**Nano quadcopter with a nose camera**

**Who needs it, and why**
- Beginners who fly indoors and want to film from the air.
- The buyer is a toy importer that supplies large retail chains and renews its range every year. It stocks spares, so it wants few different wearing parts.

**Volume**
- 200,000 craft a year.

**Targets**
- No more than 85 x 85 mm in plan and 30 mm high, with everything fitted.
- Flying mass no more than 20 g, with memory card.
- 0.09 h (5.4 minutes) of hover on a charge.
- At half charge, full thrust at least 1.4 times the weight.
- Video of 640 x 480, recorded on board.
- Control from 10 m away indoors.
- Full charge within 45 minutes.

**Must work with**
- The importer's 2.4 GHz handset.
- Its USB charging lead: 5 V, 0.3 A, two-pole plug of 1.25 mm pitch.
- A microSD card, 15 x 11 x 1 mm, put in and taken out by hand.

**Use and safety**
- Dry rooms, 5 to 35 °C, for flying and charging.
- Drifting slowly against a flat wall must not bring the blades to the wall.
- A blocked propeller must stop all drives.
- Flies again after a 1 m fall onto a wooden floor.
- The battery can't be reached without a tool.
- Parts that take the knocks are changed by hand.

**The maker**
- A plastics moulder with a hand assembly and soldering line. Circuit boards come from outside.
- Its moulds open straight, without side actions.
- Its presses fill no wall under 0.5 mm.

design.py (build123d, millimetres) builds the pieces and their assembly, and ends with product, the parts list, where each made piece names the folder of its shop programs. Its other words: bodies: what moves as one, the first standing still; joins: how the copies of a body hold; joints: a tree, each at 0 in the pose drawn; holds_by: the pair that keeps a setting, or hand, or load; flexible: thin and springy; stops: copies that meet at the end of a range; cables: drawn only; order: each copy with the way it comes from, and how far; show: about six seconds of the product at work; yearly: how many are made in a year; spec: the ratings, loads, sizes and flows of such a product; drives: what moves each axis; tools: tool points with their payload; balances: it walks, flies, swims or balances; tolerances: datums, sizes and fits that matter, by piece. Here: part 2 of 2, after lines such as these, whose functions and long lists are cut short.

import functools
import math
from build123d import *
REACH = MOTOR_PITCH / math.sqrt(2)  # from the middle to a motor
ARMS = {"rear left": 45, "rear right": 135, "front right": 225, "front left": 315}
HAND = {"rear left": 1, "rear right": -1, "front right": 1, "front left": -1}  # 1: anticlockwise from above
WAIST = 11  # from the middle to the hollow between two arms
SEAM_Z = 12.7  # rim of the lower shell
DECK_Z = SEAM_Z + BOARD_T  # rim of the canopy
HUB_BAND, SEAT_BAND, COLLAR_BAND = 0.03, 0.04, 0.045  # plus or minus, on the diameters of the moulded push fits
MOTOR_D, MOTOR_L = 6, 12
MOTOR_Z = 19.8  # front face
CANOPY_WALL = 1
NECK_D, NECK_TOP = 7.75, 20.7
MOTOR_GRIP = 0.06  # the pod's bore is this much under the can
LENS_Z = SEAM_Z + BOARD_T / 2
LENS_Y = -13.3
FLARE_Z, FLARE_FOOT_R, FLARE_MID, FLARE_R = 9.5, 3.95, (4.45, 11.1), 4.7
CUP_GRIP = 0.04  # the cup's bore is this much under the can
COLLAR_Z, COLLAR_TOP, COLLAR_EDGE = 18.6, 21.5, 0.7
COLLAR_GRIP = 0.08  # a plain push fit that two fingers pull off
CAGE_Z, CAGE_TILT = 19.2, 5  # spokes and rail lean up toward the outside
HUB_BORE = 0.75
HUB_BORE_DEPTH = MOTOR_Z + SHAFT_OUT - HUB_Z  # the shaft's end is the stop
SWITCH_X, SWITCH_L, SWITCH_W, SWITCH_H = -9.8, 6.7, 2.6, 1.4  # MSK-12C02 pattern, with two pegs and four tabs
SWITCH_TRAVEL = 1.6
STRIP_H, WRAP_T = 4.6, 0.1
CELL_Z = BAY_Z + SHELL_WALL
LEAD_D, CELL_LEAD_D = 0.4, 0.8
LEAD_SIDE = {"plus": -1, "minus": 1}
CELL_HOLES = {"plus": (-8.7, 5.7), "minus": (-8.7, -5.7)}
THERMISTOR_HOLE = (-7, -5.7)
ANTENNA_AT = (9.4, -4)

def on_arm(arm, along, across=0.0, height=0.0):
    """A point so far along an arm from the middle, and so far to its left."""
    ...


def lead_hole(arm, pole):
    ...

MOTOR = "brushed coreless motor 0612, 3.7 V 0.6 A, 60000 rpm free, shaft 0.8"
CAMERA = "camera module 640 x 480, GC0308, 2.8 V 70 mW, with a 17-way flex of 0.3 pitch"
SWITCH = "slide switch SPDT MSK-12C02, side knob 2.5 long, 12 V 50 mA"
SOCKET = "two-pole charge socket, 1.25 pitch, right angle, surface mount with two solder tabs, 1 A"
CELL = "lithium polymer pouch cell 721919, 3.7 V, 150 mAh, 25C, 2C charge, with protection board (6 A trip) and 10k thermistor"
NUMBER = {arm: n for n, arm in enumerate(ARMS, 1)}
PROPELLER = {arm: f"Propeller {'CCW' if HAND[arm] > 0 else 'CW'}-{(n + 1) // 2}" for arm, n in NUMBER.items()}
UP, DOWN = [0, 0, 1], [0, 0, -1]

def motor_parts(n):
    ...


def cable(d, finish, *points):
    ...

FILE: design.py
def motor_lead(arm, pole):
    """From the end cap across the cup's floor, up the channel and into its hole in the board."""
    foot, bend, rise = MOTOR_Z - MOTOR_L, 3.3 * LEAD_D, REACH - MOTOR_D / 2 - 0.4
    side, low = LEAD_SIDE[pole], foot - 0.75
    colour = {1: {"plus": "white", "minus": "black"}, -1: {"plus": "red", "minus": "blue"}}[HAND[arm]][pole]
    return cable(LEAD_D, f"{colour} pvc",
                 (on_arm(arm, REACH + 1, side * 0.35, foot), on_arm(arm, -0.8, 0, -0.6)),
                 (on_arm(arm, rise + bend, side * 0.35, low), on_arm(arm, -1)),
                 (on_arm(arm, rise, side * 0.35, low + bend), UP),
                 (on_arm(arm, rise, side * 0.35, FLARE_Z), UP),
                 (lead_hole(arm, pole) + (0, 0, SEAM_Z), UP))


def cell_lead(d, finish, hole):
    """Along the protection strip, clear of the socket, and up into the board."""
    (x, y), bend = hole, 3.3 * d
    side, low = math.copysign(1, y), CELL_Z + STRIP_H + 0.75 * d
    return cable(d, finish, ((x, side, CELL_Z + STRIP_H), (0, side, 0.3)), ((x, y - side * bend, low), (0, side, 0)),
                 ((x, y, low + bend), UP), ((x, y, SEAM_Z), UP))


def antenna():
    """Up from its hole, then along the canopy's skirt, outside both boards' middles and round to the rear."""
    (x, y), bend, height, edge = ANTENNA_AT, 3.3 * LEAD_D, DECK_Z + 2, WAIST - CANOPY_WALL - 0.7
    return cable(LEAD_D, "white pvc", ((x, y, DECK_Z), UP), ((x, y, height - bend), UP), ((x, y + bend, height), (0, 1, 0)), ((edge, edge - 4, height), (0, 1, 0)),
                 ((edge - 4, edge, height), (-1, 0, 0)), ((3 - edge, edge, height), (-1, 0, 0)))


def held_to(band, d, *places):
    """Round fits of one diameter, each by a point on its axis."""
    return [{"at": list(at), "d": d, "size": [-band, band]} for at in places]


def on_motor_axes(height):
    return [on_arm(arm, REACH, 0, height) for arm in ARMS]


def rotors(turns):
    return {f"{arm} rotor": HAND[arm] * 360 * turns[arm.split()[0]] for arm in ARMS}


product = {
    "name": "Nano quadcopter with camera",
    "yearly": 200000,
    "pieces": {
        "Canopy": {"folder": "canopy", "material": "ABS", "finish": "#12151e gloss plastic"},
        "Lower shell": {"folder": "lower_shell", "material": "PP", "finish": "white plastic"},  # PP impact copolymer
        "Guard": {"folder": "guard", "material": "PP", "finish": "white plastic"},
        "Propeller CCW": {"folder": "propeller_ccw", "material": "PA6", "finish": "#f5282f plastic"},
        "Propeller CW": {"folder": "propeller_cw", "material": "PA6", "finish": "#f5282f plastic"},
        "Flight board": {"folder": "flight_board", "material": "FR4", "finish": "#5a3526 plastic"},
        "Recorder board": {"folder": "recorder_board", "material": "FR4", "finish": "green plastic"},
        "Foam pad": {"folder": "foam_pad", "material": "foam", "finish": "black foam"},
        "Motor can": {"bought": MOTOR, "material": "steel, nickel plated", "finish": "nickel", "grams": 0.52},
        "Motor magnet": {"bought": MOTOR, "material": "neodymium magnet", "finish": "blackened steel", "grams": 0.55},
        "Motor bush": {"bought": MOTOR, "material": "sintered bronze", "finish": "bronze", "grams": 0.01},
        "Motor end cap": {"bought": MOTOR, "material": "nylon", "finish": "white plastic", "grams": 0.04},
        "Motor winding": {"bought": MOTOR, "material": "copper", "finish": "copper", "grams": 0.21},
        "Motor shaft": {"bought": MOTOR, "material": "stainless steel", "finish": "steel", "grams": 0.06},
        "Camera": {"bought": CAMERA, "material": "plastic", "finish": "#26262a plastic", "grams": 0.2},
        "Camera lens": {"bought": CAMERA, "material": "glass", "finish": "#3a3560 gloss plastic", "grams": 0.002},
        "Camera flex": {"bought": CAMERA, "material": "polyimide and copper", "finish": "#c8821e plastic", "grams": 0.015, "flexible": True},
        "Flex socket": {"bought": "flex socket Hirose FH26-17S-0.3SHW, with hinged lid", "material": "LCP and phosphor bronze", "finish": "#e6dfc4 plastic", "grams": 0.03},
        "Link header": {"bought": "board connector Hirose DF12E(3.0)-10DP-0.5V, 0.3 A a pole", "material": "nylon and phosphor bronze", "finish": "#e6dfc4 plastic", "grams": 0.04},
        "Link receptacle": {"bought": "board connector Hirose DF12C(3.0)-10DS-0.5V, 0.3 A a pole", "material": "nylon and phosphor bronze", "finish": "#e6dfc4 plastic", "grams": 0.04},
        "Switch body": {"bought": SWITCH, "material": "steel and nylon", "finish": "black plastic", "grams": 0.06},
        "Switch knob": {"bought": SWITCH, "material": "nylon", "finish": "#c9ac52 plastic", "grams": 0.01},
        "Charge socket": {"bought": SOCKET, "material": "nylon", "finish": "#e6dfc4 plastic", "grams": 0.04},
        "Socket pin": {"bought": SOCKET, "material": "brass", "finish": "tin", "grams": 0.006},
        "Socket tab": {"bought": SOCKET, "material": "brass", "finish": "tin", "grams": 0.015},
        "Card socket": {"bought": "microSD socket, push-pull, Molex 104031-0811", "material": "stainless steel and LCP", "finish": "steel", "grams": 0.25},
        "Memory card": {"bought": "microSD card 4 GB", "material": "plastic", "finish": "black plastic", "grams": 0.25},
        "Cushion": {"bought": "self-adhesive foam pad 5 x 2 x 1", "material": "polyethylene foam", "finish": "black foam", "grams": 0.002},
        "Cell": {"bought": CELL, "material": "foil pouch, lithium polymer", "finish": "silver foil", "grams": 4.1},
        "Cell protection": {"bought": CELL, "material": "circuit board under polyimide tape", "finish": "#d9a514 plastic", "grams": 0.3},
        "Screw": {"bought": "TAPPING 1.2x4"},
    },
    "bodies": {"frame": ["Canopy-1", "Lower shell-1", "Flight board-1"], "slider": ["Switch knob-1"],
               **{f"{arm} propeller": [f"Motor shaft-{n}", f"Motor winding-{n}", PROPELLER[arm]] for arm, n in NUMBER.items()}},
    "joins": [
        # A can is a light push fit in pod and cup, and is shut in between the pod's lip and the cup's ledge.
        *[[f"Motor can-{n}", shell, "press"] for n in NUMBER.values() for shell in ("Canopy-1", "Lower shell-1")],
        *[[f"Guard-{n}", "Canopy-1", "press"] for n in NUMBER.values()],
        *[[PROPELLER[arm], f"Motor shaft-{n}", "press"] for arm, n in NUMBER.items()],
        ["Lower shell-1", "Canopy-1", "snap"],
        ["Switch body-1", "Flight board-1", "solder"],
        *[[f"Socket {part}-{n}", "Flight board-1", "solder"] for part in ("pin", "tab") for n in (1, 2)],
        ["Card socket-1", "Flight board-1", "solder"],
        ["Link header-1", "Flight board-1", "solder"],
        ["Link receptacle-1", "Recorder board-1", "solder"],
        ["Link receptacle-1", "Link header-1", "press"],
        ["Flex socket-1", "Recorder board-1", "solder"],
        ["Camera flex-1", "Flex socket-1", "press"],  # the lid presses the tail on the contacts
        ["Foam pad-1", "Card socket-1", "glue"],
        ["Foam pad-1", "Cell-1", "glue"],
        ["Cushion-1", "Cell-1", "glue"],
        ["Memory card-1", "Card socket-1", "press"],  # the socket's spring contacts hold it, and it pulls out by hand
    ],
    "joints": [
        *[{"name": f"{arm} rotor", "type": "hinge", "on": "frame", "moves": f"{arm} propeller", "at": list(on_arm(arm, REACH, 0, MOTOR_Z)), "axis": UP} for arm in ARMS],
        {"name": "power", "type": "slide", "on": "frame", "moves": "slider", "at": [SWITCH_X, 0, DECK_Z + SWITCH_H / 2], "axis": [0, 1, 0],
         "range": [0, SWITCH_TRAVEL], "holds_by": ["Switch knob-1", "Switch body-1"]},
    ],
    "stops": [{"joint": "power", "at": end, "between": ["Switch knob-1", "Switch body-1"]} for end in (0, SWITCH_TRAVEL)],
    # Direct drive, 1.9 ohm and 0.57 mN m an ampere: 0.3 mN m at 0.6 A, which it holds to 47,000 rpm on a full cell, and 1 mN m at stall.
    # A propeller lifts its quarter of the craft at 28,500 rpm and 0.2 mN m. Full throttle on a half-spent cell of 0.2 ohm gives 36,000 rpm and 6.9 g each.
    "drives": [{"joint": f"{arm} rotor", "by": [f"Motor can-{n}", f"Motor shaft-{n}"], "rated": 0.0003, "peak": 0.001, "speed": 47000 * 6, "brake": False}
               for arm, n in NUMBER.items()],
    "tools": [{"on": "Camera-1", "at": [0, LENS_Y, LENS_Z], "payload_kg": 0}],
    "balances": True,
    # Only their grip holds propellers and guards on, and keeps the motors from turning in their seats.
    "tolerances": {
        **{f"Propeller {hand}": {"features": held_to(HUB_BAND, HUB_BORE, (0, 0, HUB_BORE_DEPTH / 2))} for hand in ("CCW", "CW")},
        "Guard": {"features": held_to(COLLAR_BAND, NECK_D - COLLAR_GRIP, (0, 0, (NECK_TOP - COLLAR_Z) / 2))},
        "Canopy": {"features": held_to(COLLAR_BAND, NECK_D, *on_motor_axes(CAGE_Z)) + held_to(SEAT_BAND, MOTOR_D - MOTOR_GRIP, *on_motor_axes(COLLAR_Z))},
        "Lower shell": {"features": held_to(SEAT_BAND, MOTOR_D - CUP_GRIP, *on_motor_axes(FLARE_Z))},
    },
    # Rails
    #   VUSB  5 V, 0.3 A: from the USB lead through the charge socket J2 to the charger U5, which fills the cell to 4.2 V. It stops outside
    #         3 to 45 C by the cell's thermistor on J9, and after 4 hours. While the lead is in, D9 holds Q5 off, whatever the switch says.
    #   VBAT  3.7 V, 1.4 A in a hover and up to 3 A at full throttle: cell, by its two leads to J1.
    #   VSW   3.7 V, 3.75 A at most: VBAT through the P-channel switch Q5, which the slide switch SW1 turns on, and the shunt R9. Off cuts every drive.
    #   VDD   2.8 V, 40 mA: regulator U4 on the flight board, for controller U1, gyro and accelerometer U2, radio U3 and current amplifier U6.
    #   +2V8  200 mA: step-up converter and regulator on the recorder, for its controller, the card and the camera; it holds down to 2 V on VSW.
    # Loads
    #   Motors 1 to 4, 0.6 A each and 1.9 A at stall: low-side switches Q1 to Q4 (5 A) with freewheel diodes; two leads each, to J3 to J6.
    #   The shunt lets the controller hold the sum to the cell's 3.75 A. A jammed blade draws over twice what its pulse width should, and stops all four.
    #   Recorder: power, trigger and the card's lines over the board connector J7. Camera: 17-way flex. Antenna: 30 mm of wire on J8. Four lamps, 3 mA each.
    #   No brakes, encoders or fans. The cell's protection board cuts off at 6 A, and on overcharge and deep discharge.
    #   Levelling, recording, the current limit and the stops on a jam or lost signal are the firmware's work, which isn't part of this design
    # Every lead is soldered, and the shell shuts it in.
    "cables": [
        *[motor_lead(arm, pole) for arm in ARMS for pole in LEAD_SIDE],
        cell_lead(CELL_LEAD_D, "red pvc", CELL_HOLES["plus"]),
        cell_lead(CELL_LEAD_D, "black pvc", CELL_HOLES["minus"]),
        cell_lead(LEAD_D, "yellow pvc", THERMISTOR_HOLE),
        antenna(),
    ],
    # The stack is built and tested outside the shells. The leads of motors and cell pass up through the flight board and are soldered
    # on its open top, with the board between the iron and the pouch. Then the recorder is plugged on, with the camera on its flex.
    "order": [
        {"put": ["Canopy-1"]},
        {"group": "recorder", "steps": [
            {"put": ["Recorder board-1"]},
            {"put": ["Link receptacle-1", "Flex socket-1"], "from": DOWN, "travel": 6},
            {"put": ["Camera-1", "Camera lens-1", "Camera flex-1"], "from": [0, -1, 0], "travel": 6}]},
        {"group": "battery", "steps": [
            {"put": ["Cell-1", "Cell protection-1"]},
            {"put": ["Foam pad-1", "Cushion-1"], "from": UP, "travel": 6}]},
        {"group": "boards", "steps": [
            {"put": ["Flight board-1"]},
            {"put": ["Link header-1"], "from": UP, "travel": 6},
            {"put": ["Switch body-1", "Switch knob-1"], "from": UP, "travel": 6},
            {"put": ["Card socket-1"], "from": DOWN, "travel": 6},
            {"put": ["Charge socket-1", "Socket pin-1", "Socket pin-2", "Socket tab-1", "Socket tab-2"], "from": DOWN, "travel": 8},
            *[{"put": motor_parts(n), "from": UP, "travel": 12} for n in NUMBER.values()],
            {"put": ["@battery"], "from": DOWN, "travel": 12},
            {"put": ["@recorder"], "from": UP, "travel": 10}]},
        {"put": ["@boards"], "from": DOWN, "travel": 20},
        {"put": ["Lower shell-1"], "from": DOWN, "travel": 20},
        {"put": [f"Screw-{n}" for n in NUMBER.values()], "from": DOWN, "travel": 18},
        {"put": [f"Guard-{n}" for n in NUMBER.values()], "from": UP, "travel": 12},
        {"put": list(PROPELLER.values()), "from": UP, "travel": 12},
        {"put": ["Memory card-1"], "from": [0, 1, 0], "travel": 26},
    ],
    "show": [
        {"move": {"power": SWITCH_TRAVEL}, "seconds": 0.6},
        {"light": True, "seconds": 0.4},
        {"move": rotors({"front": 2, "rear": 2}), "seconds": 1.4, "steady": True},
        {"move": rotors({"front": 7, "rear": 7}), "seconds": 1.8, "steady": True},
        {"move": rotors({"front": 11, "rear": 13}), "seconds": 1.8, "steady": True},
    ],
    "spec": {"grams": 17, "size": [73, 73, 26], "volts": 3.7, "watts": 5.2, "run_hours": 0.09},
}
